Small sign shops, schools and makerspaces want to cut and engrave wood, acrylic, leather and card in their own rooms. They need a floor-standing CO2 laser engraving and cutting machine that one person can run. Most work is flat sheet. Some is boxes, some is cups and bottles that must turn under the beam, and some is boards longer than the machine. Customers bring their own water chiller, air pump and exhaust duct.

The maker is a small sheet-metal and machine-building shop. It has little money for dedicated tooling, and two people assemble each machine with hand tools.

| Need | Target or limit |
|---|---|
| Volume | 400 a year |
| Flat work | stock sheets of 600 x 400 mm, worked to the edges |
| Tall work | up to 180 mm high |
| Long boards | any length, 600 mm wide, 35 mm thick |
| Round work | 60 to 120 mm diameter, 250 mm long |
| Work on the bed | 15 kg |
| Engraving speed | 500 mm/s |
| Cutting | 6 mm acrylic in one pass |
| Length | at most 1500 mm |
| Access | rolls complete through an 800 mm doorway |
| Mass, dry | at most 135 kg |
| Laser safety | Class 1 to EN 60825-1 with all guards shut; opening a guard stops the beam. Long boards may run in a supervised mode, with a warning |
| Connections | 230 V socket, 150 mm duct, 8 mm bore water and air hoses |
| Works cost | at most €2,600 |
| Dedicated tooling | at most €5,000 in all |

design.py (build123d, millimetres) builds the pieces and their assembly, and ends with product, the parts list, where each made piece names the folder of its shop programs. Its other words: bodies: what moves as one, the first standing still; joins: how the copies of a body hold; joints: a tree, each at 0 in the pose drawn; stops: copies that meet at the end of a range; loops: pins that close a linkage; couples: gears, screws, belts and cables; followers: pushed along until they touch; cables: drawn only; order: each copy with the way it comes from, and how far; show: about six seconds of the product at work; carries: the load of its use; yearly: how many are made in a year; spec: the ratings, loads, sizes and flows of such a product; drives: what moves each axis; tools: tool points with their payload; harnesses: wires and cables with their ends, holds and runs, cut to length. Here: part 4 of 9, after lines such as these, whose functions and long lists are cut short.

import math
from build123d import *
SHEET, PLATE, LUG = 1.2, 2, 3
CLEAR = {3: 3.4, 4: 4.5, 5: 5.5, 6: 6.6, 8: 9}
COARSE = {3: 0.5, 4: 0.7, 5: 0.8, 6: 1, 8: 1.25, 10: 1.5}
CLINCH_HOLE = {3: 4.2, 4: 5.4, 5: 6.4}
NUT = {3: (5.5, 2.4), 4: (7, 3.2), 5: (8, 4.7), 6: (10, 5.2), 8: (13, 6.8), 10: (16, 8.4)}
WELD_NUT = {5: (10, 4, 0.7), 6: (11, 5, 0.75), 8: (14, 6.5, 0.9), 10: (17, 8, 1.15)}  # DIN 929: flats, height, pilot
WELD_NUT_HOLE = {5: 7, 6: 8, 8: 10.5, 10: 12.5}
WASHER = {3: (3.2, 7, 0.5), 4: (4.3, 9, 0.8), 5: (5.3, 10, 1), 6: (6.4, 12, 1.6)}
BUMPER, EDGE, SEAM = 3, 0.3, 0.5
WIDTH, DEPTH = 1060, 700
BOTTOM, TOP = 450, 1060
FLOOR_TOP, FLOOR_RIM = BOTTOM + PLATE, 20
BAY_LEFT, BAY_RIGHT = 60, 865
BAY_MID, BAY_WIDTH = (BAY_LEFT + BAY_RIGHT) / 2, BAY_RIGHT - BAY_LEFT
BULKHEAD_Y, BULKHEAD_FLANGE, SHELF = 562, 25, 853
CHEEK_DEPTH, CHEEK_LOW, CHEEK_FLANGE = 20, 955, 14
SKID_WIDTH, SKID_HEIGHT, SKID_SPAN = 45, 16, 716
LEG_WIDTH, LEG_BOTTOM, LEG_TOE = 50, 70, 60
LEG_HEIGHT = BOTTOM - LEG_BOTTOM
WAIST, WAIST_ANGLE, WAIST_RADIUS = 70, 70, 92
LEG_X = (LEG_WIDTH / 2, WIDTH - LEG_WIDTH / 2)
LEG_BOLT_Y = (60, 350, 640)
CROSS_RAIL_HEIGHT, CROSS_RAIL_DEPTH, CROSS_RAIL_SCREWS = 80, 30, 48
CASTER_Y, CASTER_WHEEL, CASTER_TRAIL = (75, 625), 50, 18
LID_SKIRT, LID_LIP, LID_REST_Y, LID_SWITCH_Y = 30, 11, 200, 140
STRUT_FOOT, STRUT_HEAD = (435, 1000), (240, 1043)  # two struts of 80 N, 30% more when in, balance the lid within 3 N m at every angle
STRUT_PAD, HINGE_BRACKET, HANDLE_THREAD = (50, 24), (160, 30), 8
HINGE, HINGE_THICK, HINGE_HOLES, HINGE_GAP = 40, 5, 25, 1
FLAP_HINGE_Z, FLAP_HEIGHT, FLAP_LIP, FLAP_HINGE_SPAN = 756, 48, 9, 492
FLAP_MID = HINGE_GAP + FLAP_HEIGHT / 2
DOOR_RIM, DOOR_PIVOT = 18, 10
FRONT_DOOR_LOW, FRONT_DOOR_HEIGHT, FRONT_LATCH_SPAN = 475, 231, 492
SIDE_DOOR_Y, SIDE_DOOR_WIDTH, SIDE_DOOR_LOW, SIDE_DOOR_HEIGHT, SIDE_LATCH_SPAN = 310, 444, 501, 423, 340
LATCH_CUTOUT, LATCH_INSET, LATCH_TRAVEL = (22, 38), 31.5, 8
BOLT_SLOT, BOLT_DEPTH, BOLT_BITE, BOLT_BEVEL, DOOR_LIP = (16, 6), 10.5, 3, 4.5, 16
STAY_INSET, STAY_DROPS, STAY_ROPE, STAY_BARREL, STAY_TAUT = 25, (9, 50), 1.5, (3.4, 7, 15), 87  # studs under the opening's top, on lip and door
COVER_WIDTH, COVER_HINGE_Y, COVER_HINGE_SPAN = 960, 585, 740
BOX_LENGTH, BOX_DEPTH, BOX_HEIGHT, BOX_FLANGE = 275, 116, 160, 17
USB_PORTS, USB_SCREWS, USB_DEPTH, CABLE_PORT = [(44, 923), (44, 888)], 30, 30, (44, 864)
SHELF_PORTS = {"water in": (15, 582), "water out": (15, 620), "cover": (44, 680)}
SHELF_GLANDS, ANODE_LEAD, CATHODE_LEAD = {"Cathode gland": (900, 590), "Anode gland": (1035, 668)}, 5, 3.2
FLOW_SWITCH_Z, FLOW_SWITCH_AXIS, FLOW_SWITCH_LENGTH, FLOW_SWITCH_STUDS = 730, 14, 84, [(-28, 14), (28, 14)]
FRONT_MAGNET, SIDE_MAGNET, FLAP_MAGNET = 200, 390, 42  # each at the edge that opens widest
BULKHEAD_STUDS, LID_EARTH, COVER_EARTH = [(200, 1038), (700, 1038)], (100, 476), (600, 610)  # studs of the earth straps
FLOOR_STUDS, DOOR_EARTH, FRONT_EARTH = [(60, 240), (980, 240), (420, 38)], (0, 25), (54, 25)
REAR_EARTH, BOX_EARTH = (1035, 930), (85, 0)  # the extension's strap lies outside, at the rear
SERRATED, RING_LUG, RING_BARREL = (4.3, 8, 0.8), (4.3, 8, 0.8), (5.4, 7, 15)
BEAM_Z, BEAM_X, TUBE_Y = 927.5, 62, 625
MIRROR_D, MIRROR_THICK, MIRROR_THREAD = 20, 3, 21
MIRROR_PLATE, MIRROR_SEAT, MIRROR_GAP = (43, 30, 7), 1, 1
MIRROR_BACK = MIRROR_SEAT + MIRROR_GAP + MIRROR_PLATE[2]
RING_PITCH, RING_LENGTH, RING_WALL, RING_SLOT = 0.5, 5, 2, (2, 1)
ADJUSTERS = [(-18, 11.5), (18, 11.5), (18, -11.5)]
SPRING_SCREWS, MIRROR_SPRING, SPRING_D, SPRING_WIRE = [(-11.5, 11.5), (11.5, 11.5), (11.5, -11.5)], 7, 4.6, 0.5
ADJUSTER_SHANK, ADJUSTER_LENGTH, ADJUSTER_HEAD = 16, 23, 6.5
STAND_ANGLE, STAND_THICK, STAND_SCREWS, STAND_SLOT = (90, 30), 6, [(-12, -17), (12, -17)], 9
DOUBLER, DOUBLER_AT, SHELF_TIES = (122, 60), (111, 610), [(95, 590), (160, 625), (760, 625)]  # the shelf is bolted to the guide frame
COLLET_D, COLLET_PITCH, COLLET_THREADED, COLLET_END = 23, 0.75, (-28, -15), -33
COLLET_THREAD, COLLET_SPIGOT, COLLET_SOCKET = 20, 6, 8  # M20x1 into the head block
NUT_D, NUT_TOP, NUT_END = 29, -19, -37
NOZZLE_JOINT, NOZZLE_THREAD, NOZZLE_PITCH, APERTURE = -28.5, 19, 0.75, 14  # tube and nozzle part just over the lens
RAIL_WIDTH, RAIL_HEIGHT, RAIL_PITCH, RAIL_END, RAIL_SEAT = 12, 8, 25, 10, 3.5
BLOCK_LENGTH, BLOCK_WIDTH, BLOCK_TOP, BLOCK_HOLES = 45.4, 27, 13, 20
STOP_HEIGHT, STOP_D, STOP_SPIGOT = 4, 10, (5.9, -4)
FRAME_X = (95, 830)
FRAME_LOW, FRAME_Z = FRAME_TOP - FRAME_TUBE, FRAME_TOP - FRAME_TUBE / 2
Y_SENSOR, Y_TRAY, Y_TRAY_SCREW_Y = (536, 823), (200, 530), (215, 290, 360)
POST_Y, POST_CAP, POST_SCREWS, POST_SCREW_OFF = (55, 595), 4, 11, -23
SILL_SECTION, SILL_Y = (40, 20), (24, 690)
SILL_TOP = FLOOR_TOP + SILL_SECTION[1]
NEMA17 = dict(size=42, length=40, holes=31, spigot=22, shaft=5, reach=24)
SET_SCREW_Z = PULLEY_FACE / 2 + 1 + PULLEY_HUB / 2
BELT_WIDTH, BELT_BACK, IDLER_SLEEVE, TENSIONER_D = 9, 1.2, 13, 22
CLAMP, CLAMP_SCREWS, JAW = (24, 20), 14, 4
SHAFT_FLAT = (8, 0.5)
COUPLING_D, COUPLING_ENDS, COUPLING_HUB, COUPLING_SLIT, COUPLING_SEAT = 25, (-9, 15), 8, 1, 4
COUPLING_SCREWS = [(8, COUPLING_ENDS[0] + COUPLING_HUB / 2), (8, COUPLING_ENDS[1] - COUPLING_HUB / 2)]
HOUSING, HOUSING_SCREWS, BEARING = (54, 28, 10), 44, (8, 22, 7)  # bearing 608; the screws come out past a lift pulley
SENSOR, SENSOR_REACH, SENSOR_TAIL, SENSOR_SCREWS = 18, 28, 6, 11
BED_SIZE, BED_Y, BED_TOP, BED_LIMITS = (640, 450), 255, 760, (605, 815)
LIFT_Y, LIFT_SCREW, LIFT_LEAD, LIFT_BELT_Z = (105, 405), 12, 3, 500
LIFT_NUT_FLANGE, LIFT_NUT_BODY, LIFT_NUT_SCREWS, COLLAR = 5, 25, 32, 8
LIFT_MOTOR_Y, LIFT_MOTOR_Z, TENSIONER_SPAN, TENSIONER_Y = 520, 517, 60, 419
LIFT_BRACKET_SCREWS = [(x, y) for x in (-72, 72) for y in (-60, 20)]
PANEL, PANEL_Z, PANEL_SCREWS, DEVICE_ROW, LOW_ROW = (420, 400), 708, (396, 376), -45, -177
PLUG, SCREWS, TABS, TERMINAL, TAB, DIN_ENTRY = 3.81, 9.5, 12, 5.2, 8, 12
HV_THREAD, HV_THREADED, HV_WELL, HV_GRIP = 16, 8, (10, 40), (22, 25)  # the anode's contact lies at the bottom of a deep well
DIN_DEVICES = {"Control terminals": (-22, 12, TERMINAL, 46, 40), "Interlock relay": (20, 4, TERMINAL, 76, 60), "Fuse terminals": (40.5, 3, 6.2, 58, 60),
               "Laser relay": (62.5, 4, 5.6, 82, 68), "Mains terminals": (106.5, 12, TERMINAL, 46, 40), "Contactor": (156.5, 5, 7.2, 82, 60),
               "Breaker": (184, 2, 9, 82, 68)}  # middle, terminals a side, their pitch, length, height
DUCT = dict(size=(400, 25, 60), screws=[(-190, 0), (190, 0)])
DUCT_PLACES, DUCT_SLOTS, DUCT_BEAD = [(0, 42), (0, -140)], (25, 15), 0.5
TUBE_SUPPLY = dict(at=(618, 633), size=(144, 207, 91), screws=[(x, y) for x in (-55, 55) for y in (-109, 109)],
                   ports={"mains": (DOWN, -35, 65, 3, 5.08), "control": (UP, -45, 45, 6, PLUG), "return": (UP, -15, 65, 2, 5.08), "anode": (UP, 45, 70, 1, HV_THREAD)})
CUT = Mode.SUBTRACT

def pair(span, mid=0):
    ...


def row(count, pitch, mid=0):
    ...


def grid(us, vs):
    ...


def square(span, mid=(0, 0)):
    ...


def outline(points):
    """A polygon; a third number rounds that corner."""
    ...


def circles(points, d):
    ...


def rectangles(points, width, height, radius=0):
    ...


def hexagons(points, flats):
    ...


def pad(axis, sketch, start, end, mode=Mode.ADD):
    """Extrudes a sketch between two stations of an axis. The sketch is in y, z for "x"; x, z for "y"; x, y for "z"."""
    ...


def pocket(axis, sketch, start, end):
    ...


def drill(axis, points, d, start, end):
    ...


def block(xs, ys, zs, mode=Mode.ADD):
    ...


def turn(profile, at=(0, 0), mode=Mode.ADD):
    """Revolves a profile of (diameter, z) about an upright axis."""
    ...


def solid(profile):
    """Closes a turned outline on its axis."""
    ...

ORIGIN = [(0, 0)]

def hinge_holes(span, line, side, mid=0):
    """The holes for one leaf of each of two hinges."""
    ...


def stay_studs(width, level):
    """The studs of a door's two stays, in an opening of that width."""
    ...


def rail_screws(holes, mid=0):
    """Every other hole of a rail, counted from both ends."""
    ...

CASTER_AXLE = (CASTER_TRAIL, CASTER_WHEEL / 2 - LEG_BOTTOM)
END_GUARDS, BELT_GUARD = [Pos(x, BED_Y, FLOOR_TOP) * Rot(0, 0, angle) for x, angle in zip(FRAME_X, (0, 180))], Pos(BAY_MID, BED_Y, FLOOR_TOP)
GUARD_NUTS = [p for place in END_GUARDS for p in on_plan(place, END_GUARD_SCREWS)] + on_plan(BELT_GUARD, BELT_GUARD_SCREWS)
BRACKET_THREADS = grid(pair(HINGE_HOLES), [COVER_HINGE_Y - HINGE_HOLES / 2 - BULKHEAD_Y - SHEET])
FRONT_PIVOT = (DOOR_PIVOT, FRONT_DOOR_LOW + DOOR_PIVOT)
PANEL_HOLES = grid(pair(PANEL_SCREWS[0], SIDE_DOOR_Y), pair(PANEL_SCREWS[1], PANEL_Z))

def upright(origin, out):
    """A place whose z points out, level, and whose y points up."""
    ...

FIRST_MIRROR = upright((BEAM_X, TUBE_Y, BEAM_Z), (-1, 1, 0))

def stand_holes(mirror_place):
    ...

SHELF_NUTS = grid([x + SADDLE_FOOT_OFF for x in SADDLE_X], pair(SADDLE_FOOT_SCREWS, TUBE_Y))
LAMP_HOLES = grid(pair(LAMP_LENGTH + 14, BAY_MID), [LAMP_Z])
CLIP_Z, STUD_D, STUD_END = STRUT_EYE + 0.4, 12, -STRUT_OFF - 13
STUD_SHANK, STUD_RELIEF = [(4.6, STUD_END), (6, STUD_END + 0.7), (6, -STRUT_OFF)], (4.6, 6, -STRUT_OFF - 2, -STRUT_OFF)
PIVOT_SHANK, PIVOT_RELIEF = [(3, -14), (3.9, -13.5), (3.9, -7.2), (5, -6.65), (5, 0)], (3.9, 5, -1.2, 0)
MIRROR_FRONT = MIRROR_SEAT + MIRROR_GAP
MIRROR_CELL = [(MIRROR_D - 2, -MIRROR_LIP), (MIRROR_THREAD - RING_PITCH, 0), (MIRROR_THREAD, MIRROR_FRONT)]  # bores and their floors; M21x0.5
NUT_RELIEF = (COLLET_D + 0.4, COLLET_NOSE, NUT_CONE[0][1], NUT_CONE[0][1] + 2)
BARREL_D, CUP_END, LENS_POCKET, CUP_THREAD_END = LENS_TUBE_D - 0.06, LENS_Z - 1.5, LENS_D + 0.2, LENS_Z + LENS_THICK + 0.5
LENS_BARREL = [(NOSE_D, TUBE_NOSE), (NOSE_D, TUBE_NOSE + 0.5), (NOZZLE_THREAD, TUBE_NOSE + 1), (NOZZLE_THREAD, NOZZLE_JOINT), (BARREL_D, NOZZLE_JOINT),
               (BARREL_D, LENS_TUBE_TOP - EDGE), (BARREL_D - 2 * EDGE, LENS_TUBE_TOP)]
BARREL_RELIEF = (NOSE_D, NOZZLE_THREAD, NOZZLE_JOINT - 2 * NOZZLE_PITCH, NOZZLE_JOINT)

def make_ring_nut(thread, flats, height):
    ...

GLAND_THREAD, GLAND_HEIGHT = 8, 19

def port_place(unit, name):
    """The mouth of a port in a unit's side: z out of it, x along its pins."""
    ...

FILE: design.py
def make_din_device(name):
    """Its back lies on the rail's face at z = 0, and its hooks reach behind the lips."""
    _, poles, pitch, length, height = DIN_DEVICES[name]
    with BuildPart() as part:
        block(pair(poles * pitch), pair(length), (-4, 0.7 * height))
        block(pair(poles * pitch), pair(0.5 * length), (0, height))
        pocket("x", outline([(-17.5, 0), (17.5, 0), (17.5, -1), (17, -1), (17.5, -4), (-17.5, -4), (-17, -1), (-17.5, -1)]), *pair(poles * pitch))
        drill("z", grid(row(poles, pitch), pair(0.75 * length)), 4, 0.7 * height - 5, height)
        for side in (-1, 1):
            drill("y", grid(row(poles, pitch), [DIN_ENTRY]), 3, side * (length / 2 - 2), side * length / 2)
    return part.part


def make_wire_duct():
    length, width, height = DUCT["size"]
    with BuildPart() as part:
        block(pair(length), pair(width), (0, height))
        block(pair(length), pair(width + 2 * DUCT_BEAD), (height - 2, height))
        block(pair(length), pair(width - 3), (PLATE, height), CUT)
        pocket("y", rectangles(grid(row(*DUCT_SLOTS), [height]), 10, 2 * height - 16), *pair(2 * width))
        drill("z", DUCT["screws"], CLEAR[4], 0, PLATE)
    return part.part


def make_duct_cover():
    length, width, height = DUCT["size"]
    half, bead = width / 2, width / 2 + DUCT_BEAD
    side = [(bead, height), (bead, height - 2), (half, height - 2), (bead, height - 5), (bead + 1, height - 5), (bead + 1, height + 1)]
    with BuildPart() as part:
        pad("x", outline([*side, *[(-u, v) for u, v in side[::-1]]]), *pair(length))
    return part.part


# ======================================================================== Standard parts

def make_screw(standard, d, length):
    key = {3: 2, 4: 2.5, 5: 3, 6: 4, 8: 5}[d]
    tip = [(d, 0.12 * d - length), (0.76 * d, -length), (0, -length)]
    with BuildPart() as part:
        if standard == "ISO4762":
            head, top, key = {3: 5.5, 4: 7, 5: 8.5, 6: 10, 8: 13}[d], d, {3: 2.5, 4: 3, 5: 4, 6: 5, 8: 6}[d]
            turn([(0, top), (0.9 * head, top), (head, 0.9 * top), (head, 0), (d, 0), *tip])
        elif standard == "ISO7380":
            head, top = {3: 5.7, 4: 7.6, 5: 9.5, 6: 10.5}[d], 0.55 * d
            turn([(0, top), (0.8 * d, top), (0.9 * head, 0.4 * top), (head, 0.15 * top), (head, 0), (d, 0), *tip])
        elif standard == "ISO10642":
            top = 0
            turn([(0, 0), (2.24 * d, 0), (d, -0.62 * d), *tip])
        else:
            top, key = 0, d / 2
            turn([(0, 0), (d, 0), *tip])
        pocket("z", hexagons(ORIGIN, key), top - 0.45 * d, top)
    return part.part


def make_nut(d):
    return make_ring_nut(d, *NUT[d])


def make_lock_nut(d):
    (flats, height), top = NUT[d], {3: 4, 4: 5, 5: 6.2, 6: 7}[d]
    with BuildPart() as part:
        pad("z", hexagons(ORIGIN, flats), 0, height)
        turn(solid([(0.94 * flats, height), (0.8 * flats, top)]))  # the collar round the nylon insert
        drill("z", ORIGIN, d, 0, top)
    return part.part


def make_weld_nut(d):
    flats, height, pilot = WELD_NUT[d]
    with BuildPart() as part:
        pad("z", hexagons(ORIGIN, flats), 0, height)
        pad("z", circles(ORIGIN, WELD_NUT_HOLE[d] - 0.1), -pilot, 0)
        drill("z", ORIGIN, d, -pilot, height)
    return part.part


def make_clinch_nut(d):
    body, height = {3: (6.3, 1.5), 4: (7.9, 2), 5: (8.7, 2)}[d]
    with BuildPart() as part:
        turn([(d, -0.9), (CLINCH_HOLE[d], -0.9), (CLINCH_HOLE[d], 0), (body, 0), (body, height), (d, height)])
    return part.part


def make_e_clip():
    with BuildPart() as part:
        turn([(4, 0), (9, 0), (9, 0.7), (4, 0.7)])
        block((0, 5), pair(3.3), (0, 0.7), CUT)
    return part.part


def make_o_ring(bore, cord):
    with BuildPart() as part:
        Torus((bore + cord) / 2, cord / 2)
    return part.part


def make_bumper():
    with BuildPart() as part:
        pad("z", circles(ORIGIN, 10), -BUMPER, 0)
    return part.part


# ======================================================================== Parts list

WHITE, GREY, RED, DARK, BLACK = "#e4e3df paint", "#4b504e paint", "#c8231c paint", "#2c3034 paint", "black paint"
GOLD, BLACK_ANODISED = "#c2a04a anodised aluminium", "black anodised aluminium"
DC01, S235, AL6061, AL6063, FREE_CUTTING = "steel DC01", "mild steel S235", "aluminium 6061-T6", "aluminium 6063-T6", "free-cutting steel 11SMnPb30"
PIECES = {}


def thread(male, d, start, end, pitch=None):
    """A thread between two points, or between two heights on the z axis."""
    start, end = ([0, 0, p] if isinstance(p, (int, float)) else list(p) for p in (start, end))
    return {"male": male, "d": d, "pitch": pitch or COARSE[d], "from": start, "to": end}


def tapped(points, d, start, end):
    return [thread(False, d, (*p, start), (*p, end)) for p in points]


def set_screw_thread(bore, outside, z):
    return thread(False, 4, (outside / 2, 0, z), (bore / 2, 0, z))


def made(material, finish, *names, **more):
    for name in names:
        PIECES[name] = {"folder": name.lower().replace(" ", "_"), "material": material, "finish": finish, **more}


def bought(what, name, finish, material, grams, threads=None):
    PIECES[name] = {"bought": what, "finish": finish, "material": material, "grams": grams, **({"threads": threads} if threads else {})}


made(DC01, WHITE, "Leg side", "Leg front", "Leg back", "Leg top", "Cross rail", "Floor", "Hood", "Roof bridge", "Left wall", "Right wall", "Rear wall", "Partition",
     "Bay cheek", "Bulkhead", "Flap sill", "Door header", "Skid", "Skid end", "Extension body", "Extension back", "Spigot flange", "Exhaust spigot", "Guard wall",
     "Beam stop", "Supply drawer")
made(S235, WHITE, "Pivot lug", "Flap keeper", "Lid rest", "Floor sill", "Post", "Sensor post", "Post cap", "Strut pad")
made(S235, WHITE, "Hinge bracket", threads=tapped(BRACKET_THREADS, 4, 0, -LUG))
made(S235, WHITE, "Shelf doubler", threads=tapped(stand_holes(FIRST_MIRROR), 4, 0, -LUG))
made(DC01, GREY, "Lid", "Lid cheek", "Front door", "Side door", "Tube cover")
made(S235, GREY, "Lid stud")
made(DC01, RED, "Flap")
made("acrylic", "clear", "Window")

made(FREE_CUTTING, "zinc steel", "Cabinet stud", threads=[thread(True, 6, STUD_RELIEF[2], STUD_END)])
made(FREE_CUTTING, "zinc steel", "Pivot screw", threads=[thread(True, 5, PIVOT_RELIEF[2], PIVOT_SHANK[2][1])])
made(S235, DARK, "Left frame tube", "Right frame tube", "Rear frame tube", "Bed tie")
made(DC01, DARK, "Bed channel", "Bed fence", "Blade keeper")
made(DC01, BLACK, "X motor bracket", "Y motor bracket", "Lift motor bracket", "X chain tray", "Y chain tray", "Saddle foot", "Belt guard", "End guard", "Rotary base")
made(S235, BLACK, "Head plate", "Loom post", "Rotary motor bracket")
made(S235, "zinc steel", "Clamp jaw")
made("steel C45", "blackened steel", "Cross shaft")
made(AL6061, BLACK_ANODISED, "Left carriage", "Right carriage", "Bearing housing", "X belt clamp", "Y belt clamp", "Mirror stand", "Mirror ring", "Roller post")
made(AL6061, "aluminium", "X idler spacer", "Y idler spacer", "Tensioner spacer", "Shelf spacer", "Pointer post", "Pointer holder", "Roller", "Bearing pad")
made(AL6063, BLACK_ANODISED, "Gantry beam")
made(AL6063, "aluminium", "Blade")
made(AL6061, GOLD, "Head block", threads=[thread(False, COLLET_THREAD, 0, COLLET_SOCKET, 1)])
made(AL6061, GOLD, "Mirror plate", threads=[thread(False, MIRROR_THREAD, MIRROR_BACK, MIRROR_CELL[-1][1], RING_PITCH), *tapped(ADJUSTERS, 3, MIRROR_BACK, MIRROR_FRONT)])
made(AL6061, GOLD, "Collet", threads=[thread(True, COLLET_THREAD, 0, COLLET_SPIGOT, 1), thread(True, COLLET_D, *COLLET_THREADED, COLLET_PITCH)])
made(AL6061, GOLD, "Collet nut", threads=[thread(False, COLLET_D, NUT_TOP, NUT_RELIEF[3], COLLET_PITCH)])
made(AL6061, GOLD, "Lens tube", threads=[thread(True, NOZZLE_THREAD, BARREL_RELIEF[2], LENS_BARREL[1][1], NOZZLE_PITCH)])
made(AL6061, GOLD, "Nozzle", threads=[thread(False, NOZZLE_THREAD, NOZZLE_JOINT, CUP_THREAD_END, NOZZLE_PITCH)])
PIECES["Mirror ring"]["threads"] = [thread(True, MIRROR_THREAD, RING_LENGTH, 0, RING_PITCH)]
made("brass C360", "brass", "Adjuster", threads=[thread(True, 3, ADJUSTER_SHANK - 1, 0)])
made(FREE_CUTTING, "zinc steel", "Rail stop")
made("PA6 cast", "black plastic", "Saddle", "Saddle cap")
made("rubber EPDM", "black rubber", "Stop buffer")
made("foam", "black rubber", "Saddle liner")
made("PC", "clear", "Extension liner")
made("galvanised steel DX51D", "zinc steel", "Mounting plate")

CASTER = "swivel castor 50 mm with brake, M10 stem, 60 kg"
bought(CASTER, "Caster stem", "blackened steel", "steel", 70, [thread(True, 10, 0, 15)])
bought(CASTER, "Caster fork", BLACK, "steel", 150)
bought(CASTER, "Caster wheel", "black plastic", "PA6", 80)
bought("butt hinge 40 x 40, die-cast", "Hinge fixed leaf", BLACK, "zinc", 24)
bought("butt hinge 40 x 40, die-cast", "Hinge moving leaf", BLACK, "zinc", 22)
bought("snap-in flush slide latch 43 x 26, spring-loaded", "Latch body", "black plastic", "ABS", 7)
bought("snap-in flush slide latch 43 x 26, spring-loaded", "Latch slider", "black plastic", "ABS", 5)
bought("folding bow handle 100 mm", "Handle post", "chrome", "steel", 12, [thread(True, 4, 0, -HANDLE_THREAD)])
bought("folding bow handle 100 mm", "Handle bow", "chrome", "steel", 55)
bought("gas spring 80 N, 15/6, stroke 120, 306 between eyes, damped at full length", "Strut rod", "chrome", "steel", 50)
bought("gas spring 80 N, 15/6, stroke 120, 306 between eyes, damped at full length", "Strut cylinder", BLACK, "steel", 75)
for axis_name, rail_grams, chain_size in (("X", 450, "10 x 10, R25"), ("Y", 320, "15 x 15, R38")):
    guide = f"linear guide, mini rail 12 with long block, {axis_name} axis"
    bought(guide, f"{axis_name} rail", "steel", "steel", rail_grams)
    bought(guide, f"{axis_name} block", "blackened steel", "steel", 54, tapped(square(BLOCK_HOLES), 3, BLOCK_TOP, BLOCK_TOP - 4.5))
    motor = "stepper motor NEMA 17, 24 V 1.5 A, 0.4 N m" + ", double shaft" * (axis_name == "Y")
    bought(motor, f"{axis_name} motor case", BLACK, "steel", 220, tapped(square(NEMA17["holes"]), 3, 0, -5))
    bought(motor, f"{axis_name} motor rotor", "steel", "steel", 70)
    bought(f"timing belt 3M x 9, {axis_name} axis", f"{axis_name} belt", "black rubber", "rubber", 30)
    chain = f"energy chain {chain_size}, with end brackets, {axis_name} axis"
    bought(chain, f"{axis_name} chain", "black plastic", "PA6", 55)
    bought(chain, f"{axis_name} chain end", "black plastic", "PA6", 3)
bought("stepper motor NEMA 23, 24 V 2.8 A, 1.2 N m", "Lift motor case", BLACK, "steel", 520)
bought("stepper motor NEMA 23, 24 V 2.8 A, 1.2 N m", "Lift motor rotor", "steel", "steel", 200)
for pulley, profile, bore, grams in (("X pulley", "3M", 5, 10), ("Y pulley", "3M", 8, 10), ("Lift motor pulley", "5M", 8, 26), ("Lift pulley", "5M", 10, 25)):
    bought(f"timing pulley {profile}, 20 teeth, bore {bore}", pulley, "aluminium", "aluminium", grams, [set_screw_thread(bore, bore + 10, SET_SCREW_Z)])
bought("idler pulley 3M, 20 teeth, with ball bearings, bore 5", "Idler wheel", "aluminium", "aluminium", 6)
bought("idler pulley 3M, 20 teeth, with ball bearings, bore 5", "Idler sleeve", "steel", "steel", 5)
bought("plain idler pulley 22 mm, with ball bearings, bore 5", "Tensioner wheel", "aluminium", "aluminium", 10)
bought("plain idler pulley 22 mm, with ball bearings, bore 5", "Tensioner sleeve", "steel", "steel", 5)
bought("plain idler roller 16 mm, with ball bearings, bore 5", "Snub wheel", BLACK_ANODISED, "aluminium", 4)
bought("plain idler roller 16 mm, with ball bearings, bore 5", "Snub sleeve", "steel", "steel", 5)
bought("beam coupling 25 x 24 with clamp hubs, bores 5 and 8", "Coupling", "aluminium", "aluminium", 24,
       [thread(False, 3, (x, -COUPLING_SLIT / 2, z), (x, -8, z)) for x, z in COUPLING_SCREWS])
bought("lead screw Tr12x3 x 322, ends turned, with flange nut", "Lift screw", "steel", "steel", 240)
bought("lead screw Tr12x3 x 322, ends turned, with flange nut", "Lift nut", "brass", "brass", 75, tapped(grid(pair(LIFT_NUT_SCREWS), [0]), 4, 0, -LIFT_NUT_FLANGE))
bought("endless timing belt 5M x 9, 2400 long", "Lift belt", "black rubber", "rubber", 80)
bought("shaft collar 12 x 22 x 8", "Stop collar", "blackened steel", "steel", 16, [set_screw_thread(LIFT_SCREW, 22, COLLAR / 2)])
bought("honeycomb work table 640 x 450 x 15, framed", "Honeycomb", "blackened steel", "steel", 2200)
bought("stepper motor NEMA 23 x 76 with lead, 24 V 2 A, 1.8 N m", "Rotary motor case", BLACK, "steel", 720)
bought("stepper motor NEMA 23 x 76 with lead, 24 V 2 A, 1.8 N m", "Rotary motor rotor", "steel", "steel", 300)
bought("timing pulley 3M, 20 teeth, bore 8, black", "Roller pulley", BLACK_ANODISED, "aluminium", 10, [set_screw_thread(8, 18, SET_SCREW_Z)])
bought("timing pulley 3M, 20 teeth, bore 8, without flanges", "Rotary motor pulley", "brass", "brass", 30, [set_screw_thread(8, 18, SET_SCREW_Z)])
bought("endless timing belt 3M x 9, 315 long", "Rotary belt", "black rubber", "rubber", 8)
bought("self-adhesive rubber grip tape, 11 wide", "Roller band", "black rubber", "rubber", 0.5)
bought("M12 panel socket, 4 poles, 4 A", "Rotary socket", "chrome", "brass", 18, [thread(True, 12, 0, -10, 1)])
bought("lock nut M12x1, nickel-plated", "Socket nut", "chrome", "brass", 4, [thread(False, 12, 0, 4, 1)])
bought("inductive proximity sensor 18 x 18, 24 V, NPN, 4 mm", "Sensor", "#e0a020 plastic", "ABS", 25)
bought("molybdenum mirror 20 x 3", "Mirror", "chrome", "molybdenum", 10)
bought("zinc selenide lens 18 mm, focus 50.8", "Lens", "#e8a820 plastic", "glass", 3)
bought("compression spring 0.5 x 4.6, free length 10", "Mirror spring", "steel", "spring steel", 0.11)
bought("push-in elbow M6 for 6 mm hose", "Elbow stud", "brass", "brass", 4, [thread(True, 6, (10.5, 0, 0), (6, 0, 0))])
bought("push-in elbow M6 for 6 mm hose", "Elbow body", "black plastic", "PBT", 4)
bought("push-in elbow M6 for 6 mm hose", "Elbow ring", "chrome", "brass", 0.9)
bought("push-in elbow M6 for 6 mm hose", "Elbow collar", "#1d4fe0 plastic", "acetal", 0.3)
bought("red pointer diode module 6 x 22, 5 V 5 mW", "Pointer", "brass", "brass", 4)
LASER_TUBE = "sealed CO2 laser tube 60 W, 1200 x 55, water-cooled"
bought(LASER_TUBE, "Tube glass", "clear", "glass", 1400)
bought(LASER_TUBE, "Tube electrode", "steel", "nickel", 10)
bought(LASER_TUBE, "Tube mirror", "brass", "brass", 50)
bought("controller keypad with display, 5 V", "Keypad case", "#ecebe6 plastic", "ABS", 220)
bought("controller keypad with display, 5 V", "Keypad foil", "#55595e plastic", "PET", 10)
bought("controller keypad with display, 5 V", "Keypad display", "#2a3340 plastic", "glass", 2)
DEVICE_THREAD = [thread(True, 22, 0, -14, 1)]
bought("emergency stop switch 22 mm, latching, 230 V 10 A", "Stop button body", "black plastic", "PA6", 35, DEVICE_THREAD)
bought("emergency stop switch 22 mm, latching, 230 V 10 A", "Stop mushroom", "#d8232a plastic", "PA6", 12)
START_KEY = "key switch 22 mm, two poles, off and on with detent, start with spring return, 230 V 10 A"
bought(START_KEY, "Key switch body", "chrome", "zinc", 52, DEVICE_THREAD)
bought(START_KEY, "Key barrel", "chrome", "zinc", 25)
bought("key switch 22 mm, two poles, two positions with detent, 24 V 1 A", "Flap key body", "chrome", "zinc", 52, DEVICE_THREAD)
bought("key switch 22 mm, two poles, two positions with detent, 24 V 1 A", "Flap key barrel", "chrome", "zinc", 25)
bought("flashing LED pilot lamp with buzzer, 22 mm, 24 V 0.5 W", "Warning lamp", "#e8a820 plastic", "PC", 22, DEVICE_THREAD)
bought("push-button switch 22 mm, latching, 230 V 5 A", "Push button body", "chrome", "zinc", 35, DEVICE_THREAD)
bought("push-button switch 22 mm, latching, 230 V 5 A", "Push button cap", "black plastic", "PA6", 3)
bought("ring nut M22x1", "Device nut", "zinc steel", "steel", 6, [thread(False, 22, 0, 4, 1)])
bought("USB panel socket with lead, 5 V", "USB socket", "black plastic", "PVC", 20, tapped(grid(pair(USB_SCREWS), [0]), 3, 0, -8))
bought("rubber grommet for an 18 mm hole", "Grommet", "black rubber", "rubber", 1)
for piece in SHELF_GLANDS:
    bought("cable gland M12x1.5 with sealing ring, 3 to 6.5 mm, IP68", piece, "black plastic", "PA6", 3.5, [thread(True, 12, 0, -GLAND_THREAD, 1.5)])
bought("gland lock nut M12x1.5", "Gland nut", "black plastic", "PA6", 0.8, [thread(False, 12, 0, 5, 1.5)])
SWITCHED_INLET = "snap-in mains inlet C14 with 6.3 A fuse and two-pole rocker switch with detent, 230 V 10 A"
bought(SWITCHED_INLET, "Mains inlet", "black plastic", "PA6", 28)
bought(SWITCHED_INLET, "Inlet rocker", "#d8232a plastic", "PA6", 2)
bought("snap-in mains outlet, sheet F, for C14 plugs, 230 V", "Pump outlet", "black plastic", "PA6", 15)
bought("bulkhead hose barb 8 mm, M12x1", "Bulkhead barb", "brass", "brass", 22, [thread(True, 12, 0, -10, 1)])
bought("lock nut M12x1", "Barb nut", "brass", "brass", 4, [thread(False, 12, 0, 4, 1)])
bought("water flow switch, 8 mm barbs, 24 V", "Flow switch", "black plastic", "PA6", 60)
bought("LED light bar 500 mm, 24 V 7 W", "Lamp", "white plastic", "PC", 90)
bought("microswitch 28 x 16 with sprung plunger, 250 V 5 A", "Lid switch", "black plastic", "PBT", 7)
bought("microswitch 28 x 16 with sprung plunger, 250 V 5 A", "Lid switch plunger", "#d8232a plastic", "PBT", 0.3)
bought("axial fan 150 mm with guard, motor 230 V 35 W", "Fan frame", BLACK, "aluminium", 600)
bought("axial fan 150 mm with guard, motor 230 V 35 W", "Fan rotor", "black plastic", "PBT", 200)
bought("axial fan 60 x 25 with guard, motor 24 V 2 W", "Bay fan frame", "black plastic", "PBT", 45)
bought("axial fan 60 x 25 with guard, motor 24 V 2 W", "Bay fan rotor", "black plastic", "PBT", 20)
bought("laser motion controller, 24 V 10 W", "Controller", BLACK, "steel", 550)
bought("enclosed switching power supply 230 V to 24 V 150 W, with finger-safe mains plug", "Low voltage supply", "aluminium", "aluminium", 480)
bought("stepper driver 24 V 3 A", "Stepper driver", BLACK, "aluminium", 250)
bought("mains filter 230 V 6 A, with finger-safe terminal blocks", "Mains filter", "zinc steel", "steel", 130)
bought("laser power supply for a 60 W tube, 230 V 450 W, 16 kV 24 mA, with fan, bleeder and high-voltage socket", "Tube supply", "aluminium", "aluminium", 1900,
       [thread(False, HV_THREAD, *((port_place(TUBE_SUPPLY, "anode") * Pos(0, 0, z)).position for z in (0, -HV_THREADED - 3)), 1.5)])
bought("high-voltage plug 40 kV with screw lock M16x1.5, for a 5 mm lead", "Anode plug", "white plastic", "PBT", 16, [thread(True, HV_THREAD, 0, -HV_THREADED, 1.5)])
bought("DIN rail 35 x 7.5 x 270", "DIN rail", "zinc steel", "steel", 88)
bought("circuit breaker, live and neutral in one module, 230 V 6 A, IP20", "Breaker", "#d8d8d4 plastic", "PA6", 120)
bought("contactor, two poles and a holding contact, 16 A, coil 230 V, IP20", "Contactor", "#d8d8d4 plastic", "PA6", 190)
bought("relay with force-guided contacts, two make and one break, 230 V 10 A, coil 24 V 1 W with diode, IP20", "Laser relay", "#e0c020 plastic", "PA6", 110)
bought("terminal blocks 2.5 mm2, row of 12 with bridges, 230 V", "Mains terminals", "#8a8d90 plastic", "PA6", 95)
bought("terminal blocks 2.5 mm2, row of 12 with bridges, 24 V", "Control terminals", "#8a8d90 plastic", "PA6", 95)
bought("fuse terminals 5 x 20, row of 3 with a feed bridge and fuses of 2 A, 1 A and 0.25 A, 24 V", "Fuse terminals", "black plastic", "PA6", 50)
bought("relay with two contacts in its socket, coil 24 V 0.5 W with diode", "Interlock relay", "#2a5fb0 plastic", "PA6", 60)
bought("reed switch, self-adhesive, 24 V 0.5 A", "Door switch", "white plastic", "ABS", 5)
bought("cased magnet, self-adhesive", "Door magnet", "white plastic", "ABS", 7)
bought("spacer 28 x 8 x 6, self-adhesive", "Reed spacer", "white plastic", "ABS", 1.4)
bought("silicone hose 12 x 8, its end on a barb", "Hose end", "white plastic", "silicone", 1.2)
bought("spring band hose clip 12 mm, stainless", "Hose clip", "steel", "stainless spring steel 301", 2.5)
bought("cable tie mount 19 x 19, self-adhesive", "Tie mount", "white plastic", "PA6", 0.8)
bought("insulated ring lug M4", "Ring lug", "zinc steel", "copper", 0.8)
bought("eye M4, swaged on a door stay of 1.5 mm coated steel rope", "Stay eye", "zinc steel", "steel", 0.9)
bought("heavy plain washer 4.3 x 12 x 1.6, DIN 7349", "Large washer", "zinc steel", "steel", 1.2)
bought("serrated lock washer DIN 6798 A 4.3", "Serrated washer", "zinc steel", "spring steel", 0.2)
bought("silicone boot for a laser tube's electrode", "Electrode boot", "white plastic", "silicone", 2)
bought("bulkhead union M12x1, 8 mm barb to push-in 6", "Air union", "brass", "brass", 26, [thread(True, 12, 0, -10, 1)])
bought("blind rubber grommet for an 18 mm hole", "Blind grommet", "black rubber", "rubber", 1)
bought("slotted wiring duct 25 x 60 x 400", "Wire duct", "#8a8d90 plastic", "PVC", 90)
bought("snap-on cover for a 25 mm wiring duct, 400 long", "Duct cover", "#8a8d90 plastic", "PVC", 20)
for size, grams in ((5, 1.8), (6, 2.6), (8, 5.4), (10, 10)):
    bought(f"hexagon weld nut M{size}", f"Weld nut M{size}", "steel", S235, grams, [thread(False, size, 0, WELD_NUT[size][1])])
PIECES.update({"Bearing inner ring": {"bought": "BEARING 608"}, "Bearing outer ring": {"bought": "BEARING 608"}, "Bumper": {"bought": "FOOT 10x3"},
               "E-clip": {"bought": "DIN6799 4"}, "Standoff": {"bought": "STANDOFF M4x10"}, "Window stud": {"bought": "STUD M4x12", "finish": GREY},
               "Earth stud": {"bought": "STUD M4x10"}, "Door stud": {"bought": "STUD M4x8", "finish": GREY}, "Wall stud": {"bought": "STUD M4x12", "finish": WHITE},
               "Adjuster nut": {"bought": "ISO4032 M3", "finish": "brass"}, "Lens O-ring": {"bought": "ORING 15x1.5"},
               "Post bearing inner ring": {"bought": "BEARING 688"}, "Post bearing outer ring": {"bought": "BEARING 688"}})
STANDARD = {"ISO4762": "Cap screw", "ISO7380": "Button screw", "ISO10642": "Countersunk screw", "ISO4026": "Set screw", "ISO4032": "Nut",
            "ISO10511": "Lock nut", "ISO7089": "Washer", "CLINCH": "Clinch nut"}


# ======================================================================== Places, bodies, joins and order

# Threadlocker: all set screws and pivot screws, the collet's spigot, and the screws in tapped holes of frame, lift, gantry, head and rotary.
# The air elbow goes in with thread sealant. Studs, nuts and earth points are masked for the powder coat.
X, Y, Z = Vector(1, 0, 0), Vector(0, 1, 0), Vector(0, 0, 1)
HERE = Location()
PLACES, BODIES, JOINS, JOINTS, STOPS, COUPLES, LOOPS, ROPES, ORDER = {}, {"cabinet": []}, [], [], [], [], [], [], []
benches = [ORDER]
OUT_LEFT, OUT_RIGHT, OUT_TOP = (X, -40), (X, WIDTH + 40), (Z, TOP + 50)
BY_LID = [(X, BAY_MID), (Y, BED_Y), OUT_TOP]
OVER_GANTRY = [(Z, CHEEK_LOW - 10), *BY_LID]
BY_LEFT_DOOR = [(X, BAY_LEFT / 2), (Z, PANEL_Z), (Y, SIDE_DOOR_Y), OUT_LEFT]
PAST_Y_CHAIN, BEFORE_Y_TRAY = [(Z, PANEL_Z), *BY_LEFT_DOOR], (Y, Y_TRAY[0] - 30)
BY_RIGHT_DOOR = [(X, WIDTH - 60), (Z, PANEL_Z), (Y, SIDE_DOOR_Y), OUT_RIGHT]
FROM_ABOVE = (-Y * 250, Z * 240)


def at(origin, up=Z, along=None):
    return Location(Plane(origin=origin, x_dir=along, z_dir=up))


def way(place, direction=Z):
    """A direction of that place, in the machine's frame."""
    return (place * Pos(direction)).position - place.position


def numbers(vector):
    return [round(v, 5) for v in vector]


def copy_of(piece, place, body="cabinet"):
    PLACES.setdefault(piece, []).append(place)
    name = f"{piece}-{len(PLACES[piece])}"
    BODIES.setdefault(body, []).append(name)
    return name


def step(copies, *moves, **how):
    """A step of the order; the moves lead from the copies' place outward."""
    if len(moves) == 1:
        how.update({"from": numbers(moves[0].normalized()), "travel": round(moves[0].length, 1)})
    elif moves:
        how["path"] = [numbers(move) for move in moves]
    benches[-1].append({"put": list(copies), **how})


def join(kind, copy, *others):
    JOINS.extend([copy, other, kind] for other in others)


def fit(piece, place, *moves, body="cabinet", **joins):
    """Places one copy, puts it in by those moves, and joins it: weld=[copies], press=[copies] and so on."""
    name = copy_of(piece, place, body)
    step([name], *moves)
    for kind, others in joins.items():
        join(kind, name, *others)
    return name


def route(place, first, stations):
    """The moves from a place outward: the first, then one to each station, such as (X, 100)."""
    moves = [first]
    for axis, value in stations:
        moves.append(axis * (value - sum(moves, place.position).dot(axis)))
    return [move for move in moves if move.length > 0.01]


def aside(copies, move):
    """These copies are pushed out of the way for the last step."""
    benches[-1][-1]["aside"] = {name: numbers(move) for name in copies}


def fit_all(piece, places, travel, body="cabinet", via=None, **joins):
    """Like copies that come in together along their own z, or one by one by way of the stations."""
    names = [copy_of(piece, place, body) for place in places]
    if via:
        for name, place in zip(names, places):
            step([name], *route(place, way(place) * travel, via))
    else:
        step(names, way(places[0]) * travel)
    for kind, others in joins.items():
        for name in names:
            join(kind, name, *others)
    return names


def begin(group):
    benches[-1].append({"group": group, "steps": []})
    benches.append(benches[-1][-1]["steps"])


def finish(*moves, **how):
    benches.pop()
    step(["@" + benches[-1][-1]["group"]], *moves, **how)


def fasten(standard, face, points, body="cabinet", washer=False, via=None, **joins):
    """Standard parts at points of a face whose z points away from the work."""
    kind, size = standard.split()
    piece = f"{STANDARD[kind]} {size}"
    PIECES[piece] = {"bought": standard, "finish": "zinc steel"}
    d, _, length = size[1:].partition("x")
    if washer:
        fasten(f"ISO7089 M{d}", face, points, body, via=via)
        face = face * Pos(0, 0, WASHER[int(d)][2])
    return fit_all(piece, [face * Pos(*p) for p in points], int(length or 6) + 2, body, via, **joins)


def behind(standard, face, points, depth, body="cabinet", **more):
    """Nuts or screws on the far side of the work, that deep under the face."""
    return fasten(standard, face * Pos(0, 0, -depth) * Rot(180, 0, 0), [(u, -v) for u, v in points], body, **more)


def on_x(x):
    """The face at x that looks to the right; its points are y, z."""
    return at((x, 0, 0), X, Y)


def on_y(y):
    """The face at y that looks to the front; its points are x, z."""
    return at((0, y, 0), -Y, X)


def joint(name, kind, on, place, direction=Z, moves=None, **more):
    JOINTS.append({"name": name, "type": kind, "on": on, "moves": moves or name, "at": numbers(place.position), "axis": numbers(way(place, direction)), **more})


def stop(name, value, *between):
    STOPS.append({"joint": name, "at": value, "between": list(between)})


def set_screw(place, shaft, z, body, flat=SHAFT_FLAT[1]):
    fasten("ISO4026 M4x5", place * at((shaft / 2 - flat + 5, 0, z), X), ORIGIN, body)


def fit_pulley(piece, place, bore, body, travel):
    name = fit(piece, place, way(place) * travel, body=body)
    set_screw(place, bore, SET_SCREW_Z, body)
    return name


def fit_bearing(place, body):
    """A housing with its 608 bearing; gives the inner ring."""
    housing, seat = fit("Bearing housing", place), place * Pos(0, 0, HOUSING[2] - BEARING[2])
    outer, inner = copy_of("Bearing outer ring", seat), copy_of("Bearing inner ring", seat, body)
    step([outer, inner], way(place) * 12)
    join("press", outer, housing)  # K7 and k5 are transition fits: shoulders locate the rings
    return inner


def fit_idler(kind, name, place, spacer, gap, wall, screw, body="cabinet"):
    """An idler about its belt's middle plane, bolted through its spacer and the wall under it; gives the wheel."""
    low = -IDLER_SLEEVE / 2 - gap
    fit(spacer, place * Pos(0, 0, low), way(place) * 10, body=body)
    wheel = copy_of(f"{kind} wheel", place, name)
    step([copy_of(f"{kind} sleeve", place, body), wheel], way(place) * 10)
    fasten(screw, place * Pos(0, 0, IDLER_SLEEVE / 2), ORIGIN, body)
    behind("ISO10511 M5", place, ORIGIN, wall - low, body, washer=True)
    joint(name, "hinge", body, place)
    return wheel


def fit_guide(axis, place, holes, block_at, body, carriage):
    """A rail with its block and two end stops; gives the block and the buffers."""
    runner = copy_of(f"{axis} block", place * Pos(block_at, 0, 0), carriage)
    step([copy_of(f"{axis} rail", place, body), runner], Z * 20)
    first, *middle, under_block, last = rail_screws(holes)
    fasten("ISO4762 M3x8", place * Pos(0, 0, RAIL_SEAT), grid(middle, [0]), body)
    fasten("ISO4762 M3x8", place * Pos(0, 0, RAIL_SEAT), [(under_block, 0)], body)
    aside([runner], way(place, X) * -BLOCK_LENGTH)
    seats = [place * Pos(u, 0, RAIL_HEIGHT) for u in (first, last)]
    ends = [fit("Stop buffer", seat, Z * 10, body=body, glue=[bush]) for seat, bush in zip(seats, fit_all("Rail stop", seats, 10, body))]
    fasten("ISO10642 M3x16", place * Pos(0, 0, RAIL_HEIGHT + STOP_HEIGHT), grid((first, last), [0]), body)
    return runner, ends


def fit_belt_clamp(piece, place, reach, screw, body, side=1):
    """Clamp and jaw on the belt's upper run; the screws come down through the plate above."""
    clamp = fit(piece, place, *route(place, way(place, X) * -120, OVER_GANTRY), body=body)
    fit("Clamp jaw", place, way(place, X) * -120, way(place, Y) * side * 16, Z * 70, *FROM_ABOVE, body=body)
    fasten(screw, place * Pos(0, 0, reach), grid([0], pair(CLAMP_SCREWS)), body, via=OVER_GANTRY)
    return clamp


def fit_latch_bodies(door_name, panel, places):
    return [fit("Latch body", place, way(place) * 25, body=door_name, snap=[panel]) for place in places]


def fit_latch_sliders(door_name, cases, places, via=()):
    """Gives the joint values that free the door."""
    # A slider comes in its body, and is held back while the door goes on
    for number, (case, place) in enumerate(zip(cases, places), 1):
        name = f"{door_name} latch {number}"
        slider = fit("Latch slider", place, *route(place, way(place, -Y) * 90, via), body=name)
        joint(name, "slide", door_name, place * Pos(0, 0, -7.5), -Y, range=[0, LATCH_TRAVEL], holds_by=[case, slider])
    return {f"{door_name} latch {number}": LATCH_TRAVEL for number in (1, 2)}


def fit_hinges(name, line, span):
    """Two hinges on a door that lies to +y of the line; gives the leaves of the last."""
    for x in pair(span):
        leaves = [copy_of("Hinge fixed leaf", line * Pos(x, 0, 0)), copy_of("Hinge moving leaf", line * Pos(x, 0, 0), name)]
        step(leaves, way(line) * 15)
    screw_leaves(line, span, 1, name)
    behind("ISO10511 M4", line, hinge_holes(span, 0, 1), SHEET, name)
    return leaves


def screw_leaves(line, span, side, body="cabinet"):
    fasten("ISO10642 M4x12", line * Pos(0, 0, HINGE_THICK), hinge_holes(span, 0, side), body)


def fit_jamb_parts(jamb, x, out):
    """Behind each side of the work bay: the nut of the front door's pivot and the pad of a gas strut."""
    for piece, point in (("Weld nut M5", FRONT_PIVOT), ("Strut pad", STRUT_FOOT)):
        fit(piece, at((x, *point), out, Y), out * 10, weld=[jamb])


def fit_flap_sill(name, line, wall):
    begin(name)
    sill = fit("Flap sill", line, weld=[wall])
    behind("CLINCH M4", line, hinge_holes(FLAP_HINGE_SPAN, 0, -1), 2 * SHEET, press=[sill])
    finish(way(line) * -30)
    return sill


def fit_flap(name, line, sill, magnet):
    """A pass-through flap: it folds down, and a latch at each end bolts it to the jambs."""
    latches = [line * Pos(side * (BAY_WIDTH / 2 - LATCH_INSET), FLAP_MID, 0) * Rot(0, 0, -side * 90) for side in (-1, 1)]
    pads = fit_all("Bumper", [line * at((u, HINGE_GAP - BUMPER, -11.5), -Y) for u in pair(BAY_WIDTH - 200)], -10, glue=[sill])
    begin(name)
    flap = fit("Flap", line, body=name)
    fit("Door magnet", magnet, way(magnet) * 25, body=name, glue=[flap])
    cases = fit_latch_bodies(name, flap, latches)
    leaves = fit_hinges(name, line, FLAP_HINGE_SPAN)
    finish(way(line) * 40)
    screw_leaves(line, FLAP_HINGE_SPAN, -1)
    freed = fit_latch_sliders(name, cases, latches, [(Y, BED_Y), OUT_TOP])
    joint(name, "hinge", "cabinet", line * Pos(FLAP_HINGE_SPAN / 2, 0, HINGE_THICK), X, range=[0, 180], after=freed, holds_by="hand")
    stop(name, 0, flap, pads[0])
    stop(name, 180, *leaves)


def lip_seats(opening, width, height):
    """Where the stays hang on the lip above a door."""
    return [opening * at((*p, -DOOR_RIM), Z, -Y) for p in stay_studs(width, height - STAY_DROPS[0])]


def fit_stay_studs(sheet, seats, body="cabinet"):
    fit_all("Door stud", [seat * Pos(0, 0, -SHEET) for seat in seats], -10, body, press=[sheet])


def fit_stay_eyes(seats, body="cabinet"):
    """Gives the points where the ropes leave the eyes."""
    fit_all("Stay eye", seats, 25, body)
    for seat in seats:
        fasten("ISO10511 M4", seat * Pos(0, 0, RING_LUG[2]), ORIGIN, body)
    return [(seat * Pos(STAY_BARREL[2], 0, STAY_BARREL[0] / 2)).position for seat in seats]


def fit_stays(name, panel, heads, opening, width, height):
    """Two ropes carry the open door; when it is shut, each hangs in a loop inside its rim."""
    pivot, seats = opening * Pos(0, DOOR_PIVOT, -DOOR_PIVOT), [opening * at((*p, -SHEET), -Z, -Y) for p in stay_studs(width, height - STAY_DROPS[1])]
    fit_stay_studs(panel, seats, name)
    for head, foot in zip(heads, fit_stay_eyes(seats, name)):
        length = ((pivot * Rot(STAY_TAUT, 0, 0) * pivot.inverse() * Pos(foot)).position - head).length
        low = (head.Z + foot.Z - length + DOOR_RIM) / 2
        points = (("cabinet", head, -Z), (name, (head.X, head.Y, low), -Z), (name, (foot.X, foot.Y, low), Z), (name, foot, Z))
        ROPES.append({"d": STAY_ROPE, "finish": "steel", "through": [[body, numbers(point), numbers(along)] for body, point, along in points]})


def fit_door(name, piece, opening, size, latch_span, jamb, header, wall, ways, magnet, opened=()):
    """A door that drops open on two pivot screws. It is hung bolts first, and its foot is swung in."""
    width, height = size
    latches = [opening * Pos(u, height - LATCH_INSET, 0) for u in pair(latch_span)]
    heads = fit_stay_eyes(lip_seats(opening, *size))
    begin(name)
    panel = fit(piece, opening, body=name)
    fit("Door magnet", magnet, way(magnet) * 25, body=name, glue=[panel])
    fit_door_stud(name, panel)
    fit_stays(name, panel, heads, opening, *size)
    freed = fit_latch_sliders(name, fit_latch_bodies(name, panel, latches), latches)
    finish(-Z * 6, way(opening) * 40, turn={"at": numbers((opening * Pos(0, height, -BOLT_DEPTH)).position), "axis": numbers(way(opening, -X)),
                                            "angle": round(math.degrees((DOOR_RIM + 3) / height), 1)})
    for side, via in zip((-1, 1), ways):
        seat = opening * at((side * (width / 2 + jamb), DOOR_PIVOT, -DOOR_PIVOT), X * side)
        for part, place in (("Washer M5", seat), ("Pivot screw", seat * Pos(0, 0, WASHER[5][2]))):
            fit_all(part, [place], 16, via=via)
            if opened:
                aside(opened, Z * 400)
    joint(name, "hinge", "cabinet", opening * Pos(width / 2, DOOR_PIVOT, -DOOR_PIVOT), X, range=[0, 90], after=freed, holds_by="hand")
    stop(name, 0, panel, header)
    stop(name, 90, panel, wall)  # the stays come taut a little sooner and take the load


def fit_mirror(place, body):
    """The mirror in its plate, which three springs press onto three adjusters."""
    out, back = way(place), place * Pos(0, 0, MIRROR_BACK)
    begin(f"mirror cell {len(PLACES.get('Mirror', [])) + 1}")
    fit("Mirror plate", place, body=body)
    fit("Mirror", place, out * 15, body=body)
    fit("Mirror ring", place * Pos(0, 0, MIRROR_THICK), out * 12, body=body)
    fit_all("Adjuster nut", [back * Pos(*p) * Rot(0, 0, 30) for p in ADJUSTERS], 8, body)
    fit_all("Adjuster", [place * Pos(*p, MIRROR_SEAT) for p in ADJUSTERS], 16, body)
    finish(out * 15)
    fit_all("Mirror spring", [back * Pos(*p) for p in SPRING_SCREWS], 20, body)
    fasten("ISO4762 M3x20", back * Pos(0, 0, MIRROR_SPRING), SPRING_SCREWS, body)


def fit_mirror_stand(name, place, screw, body, *moves):
    begin(name)
    fit("Mirror stand", place, body=body)
    fit_mirror(place, body)
    finish(*moves)
    fasten(screw, Pos(0, 0, SHELF + STAND_THICK), stand_holes(place), body, washer=True)


def fit_sensor(place, body="cabinet", via=None):
    sensor, = fit_all("Sensor", [place], 10, body, via)
    fasten("ISO7380 M3x25", place * Pos(0, 0, SENSOR), grid(pair(SENSOR_SCREWS), [0]), body, via=via)
    return sensor


# ---- Stand
LEG_MID = LEG_BOTTOM + LEG_HEIGHT / 2
CASTER_TURN = ((-100, -100), (-40, 170))
for number, (x, turns) in enumerate(zip(LEG_X, CASTER_TURN), 1):
    leg, rail_holes = Pos(x, 0, LEG_MID), grid([x], pair(CROSS_RAIL_SCREWS, LEG_MID))
    begin(f"leg {number}")
    back = fit("Leg back", leg)
    top = fit("Leg top", Pos(x, 0, BOTTOM), Z * 20, weld=[back])
    fit_all("Weld nut M8", [at((x, y, BOTTOM - PLATE), -Z) for y in LEG_BOLT_Y], 15, weld=[top])
    fit_all("Weld nut M10", [Pos(x, y, LEG_BOTTOM + PLATE) for y in CASTER_Y], 15, weld=[back])
    fit_all("Weld nut M6", [on_y(DEPTH - PLATE) * Pos(*p) for p in rail_holes], 15, weld=[back])
    front = fit("Leg front", leg, -Y * 100, weld=[back, top])
    fit_all("Weld nut M6", [at((x, WAIST + SHEET, z), Y) for _, z in rail_holes], 15, weld=[front])
    for side in (-1, 1):
        fit("Leg side", leg * Pos(side * (LEG_WIDTH - SHEET) / 2, 0, 0), X * side * 30, weld=[back, top, front])
    for end, y, angle in zip(("front", "rear"), CASTER_Y, turns):
        name, swivel = f"{end} caster {number}", Pos(x, y, LEG_BOTTOM) * Rot(0, 0, angle)
        axle = swivel * at((CASTER_AXLE[0], 0, CASTER_AXLE[1]), Y)
        step([copy_of("Caster stem", swivel), copy_of("Caster fork", swivel, name), copy_of("Caster wheel", axle, f"{name} wheel")], -Z * 30)
        joint(name, "hinge", "cabinet", swivel * Pos(0, 0, -9.5))
        joint(f"{name} wheel", "hinge", name, axle)  # its pedal locks it
    finish(*([Y * 120] if number == 2 else []))
    if number == 1:
        fit("Cross rail", Pos(WIDTH / 2, WAIST - SHEET, LEG_MID), -Y * 120)
RAIL_HOLES = grid(LEG_X, pair(CROSS_RAIL_SCREWS, LEG_MID))
fasten("ISO4762 M6x12", on_y(WAIST - SHEET), RAIL_HOLES, washer=True)
fit("Cross rail", Pos(WIDTH / 2, DEPTH + SHEET, LEG_MID) * Rot(0, 0, 180), Y * 60)
behind("ISO4762 M6x12", on_y(DEPTH), RAIL_HOLES, SHEET, washer=True)

# ---- Cabinet weldment: MIG stitches inside, outer corners welded and ground
FRONT_FLAP, REAR_FLAP = upright((BAY_MID, 0, FLAP_HINGE_Z), -Y), upright((BAY_MID, DEPTH, FLAP_HINGE_Z), Y)
FRONT_DOOR, EXTENSION = upright((BAY_MID, 0, FRONT_DOOR_LOW), -Y), Pos(WIDTH, TUBE_Y, BEAM_Z)
LEFT_DOOR, RIGHT_DOOR = upright((0, SIDE_DOOR_Y, SIDE_DOOR_LOW), -X), upright((WIDTH, SIDE_DOOR_Y, SIDE_DOOR_LOW), X)
LID_RESTS = [Pos(x, LID_REST_Y, TOP - LID_SKIRT - BUMPER) * Rot(0, 0, angle) for x, angle in ((BAY_LEFT, 0), (BAY_RIGHT, 180))]
FLOW_SWITCH = at((SHEET, SHELF_PORTS["water out"][1], FLOW_SWITCH_Z), X, Z)
STRAPS = {"lid": (on_y(BULKHEAD_Y) * Pos(*BULKHEAD_STUDS[0]), at((*LID_EARTH, TOP - SHEET), -Z), -X),  # seats on cabinet and door, and the way from one to the other
          "tube cover": (on_y(BULKHEAD_Y + SHEET) * Pos(*BULKHEAD_STUDS[1]) * Rot(180, 0, 0), at((*COVER_EARTH, TOP - SHEET), -Z), -X),
          **{name: (Pos(*point, FLOOR_TOP), opening * at((*stud, -SHEET), -Z), along) for point, (name, opening, stud, along) in zip(FLOOR_STUDS, (
              ("left door", LEFT_DOOR, DOOR_EARTH, Y), ("right door", RIGHT_DOOR, DOOR_EARTH, Y), ("front door", FRONT_DOOR, FRONT_EARTH, X)))}}

BOX_SEATS = [upright((REAR_EARTH[0], DEPTH, REAR_EARTH[1]), Y), EXTENSION * upright((BOX_EARTH[0], BOX_DEPTH / 2, BOX_EARTH[1]), Y)]
MAGNETS = {"front": at((BAY_RIGHT - 9, SHEET, FRONT_DOOR_LOW + FRONT_MAGNET), Y, -X), "cover": upright(((WIDTH - COVER_WIDTH) / 2 + 6, DEPTH - SHEET, BEAM_Z), -Y),
           **{name: opening * Pos(9 - SIDE_DOOR_WIDTH / 2, SIDE_MAGNET, -SHEET) * Rot(0, 180, 0) for name, opening in (("left", LEFT_DOOR), ("right", RIGHT_DOOR))},
           **{name: line * at((FRAME_X[1] - BAY_MID, FLAP_MAGNET, -SHEET), -Z, Y) for name, line in (("front flap", FRONT_FLAP), ("rear flap", REAR_FLAP))}}
begin("cabinet")
floor = fit("Floor", Pos(WIDTH / 2, 0, BOTTOM) * Rot(0, 180, 0))
behind("CLINCH M5", Pos(BAY_MID, LIFT_MOTOR_Y, FLOOR_TOP), LIFT_BRACKET_SCREWS, PLATE, press=[floor])
behind("CLINCH M4", Pos(0, 0, FLOOR_TOP), GUARD_NUTS, PLATE, press=[floor])
strap_studs = {name: fit("Earth stud", STRAPS[name][0] * Pos(0, 0, -PLATE), -Z * 15, press=[floor]) for name in ("left door", "right door", "front door")}
for x in pair(SKID_SPAN, WIDTH / 2):
    sole = Pos(x, 0, BOTTOM - SKID_HEIGHT) * Rot(0, 180, 0)
    skid = fit("Skid", sole, -Z * 30, weld=[floor])
    fit_all("Skid end", [sole, sole * Pos(0, DEPTH - SHEET, 0)], 30, weld=[skid])
for x, guard in zip(FRAME_X, END_GUARDS):
    sill = fit("Floor sill", Pos(x, 0, FLOOR_TOP + SILL_SECTION[1] / 2), Z * 40, weld=[floor])
    fit("Guard wall", guard, Z * 40, weld=[sill])
    for y in POST_Y:
        post = fit("Sensor post" if (x, y) == (FRAME_X[1], POST_Y[0]) else "Post", Pos(x, y, SILL_TOP), Z * 30, weld=[sill])
        fit("Post cap", Pos(x, y, FRAME_LOW - POST_CAP), Z * 20, weld=[post])
begin("partition")
partition = fit("Partition", Pos(BAY_RIGHT, 0, 0), weld=[floor])
fit_jamb_parts(partition, BAY_RIGHT + SHEET, X)
fit_all("Standoff", [on_x(BAY_RIGHT) * Pos(*p) for p in PANEL_HOLES], -12, press=[partition])
finish(Z * 40)
begin("bulkhead")
bulkhead = fit("Bulkhead", HERE, weld=[partition])
behind("CLINCH M4", Pos(0, 0, SHELF), SHELF_NUTS, SHEET, press=[bulkhead])
behind("CLINCH M4", on_y(BULKHEAD_Y), LAMP_HOLES, SHEET, press=[bulkhead])
fit("Shelf doubler", Pos(0, 0, SHELF - SHEET), -Z * 20, weld=[bulkhead])
fit("Strut pad", Pos(*SHELF_TIES[2], SHELF - SHEET - LUG), -Z * 20, weld=[bulkhead])
for name in ("lid", "tube cover"):
    strap_studs[name], = fit_all("Earth stud", [STRAPS[name][0] * Pos(0, 0, -SHEET)], -15, press=[bulkhead])
hinge_brackets = fit_all("Hinge bracket", [Pos(x, BULKHEAD_Y + SHEET, TOP - SHEET) for x in pair(COVER_HINGE_SPAN, WIDTH / 2)], 40, weld=[bulkhead])
finish(Z * 220)
walls, headers = [], []
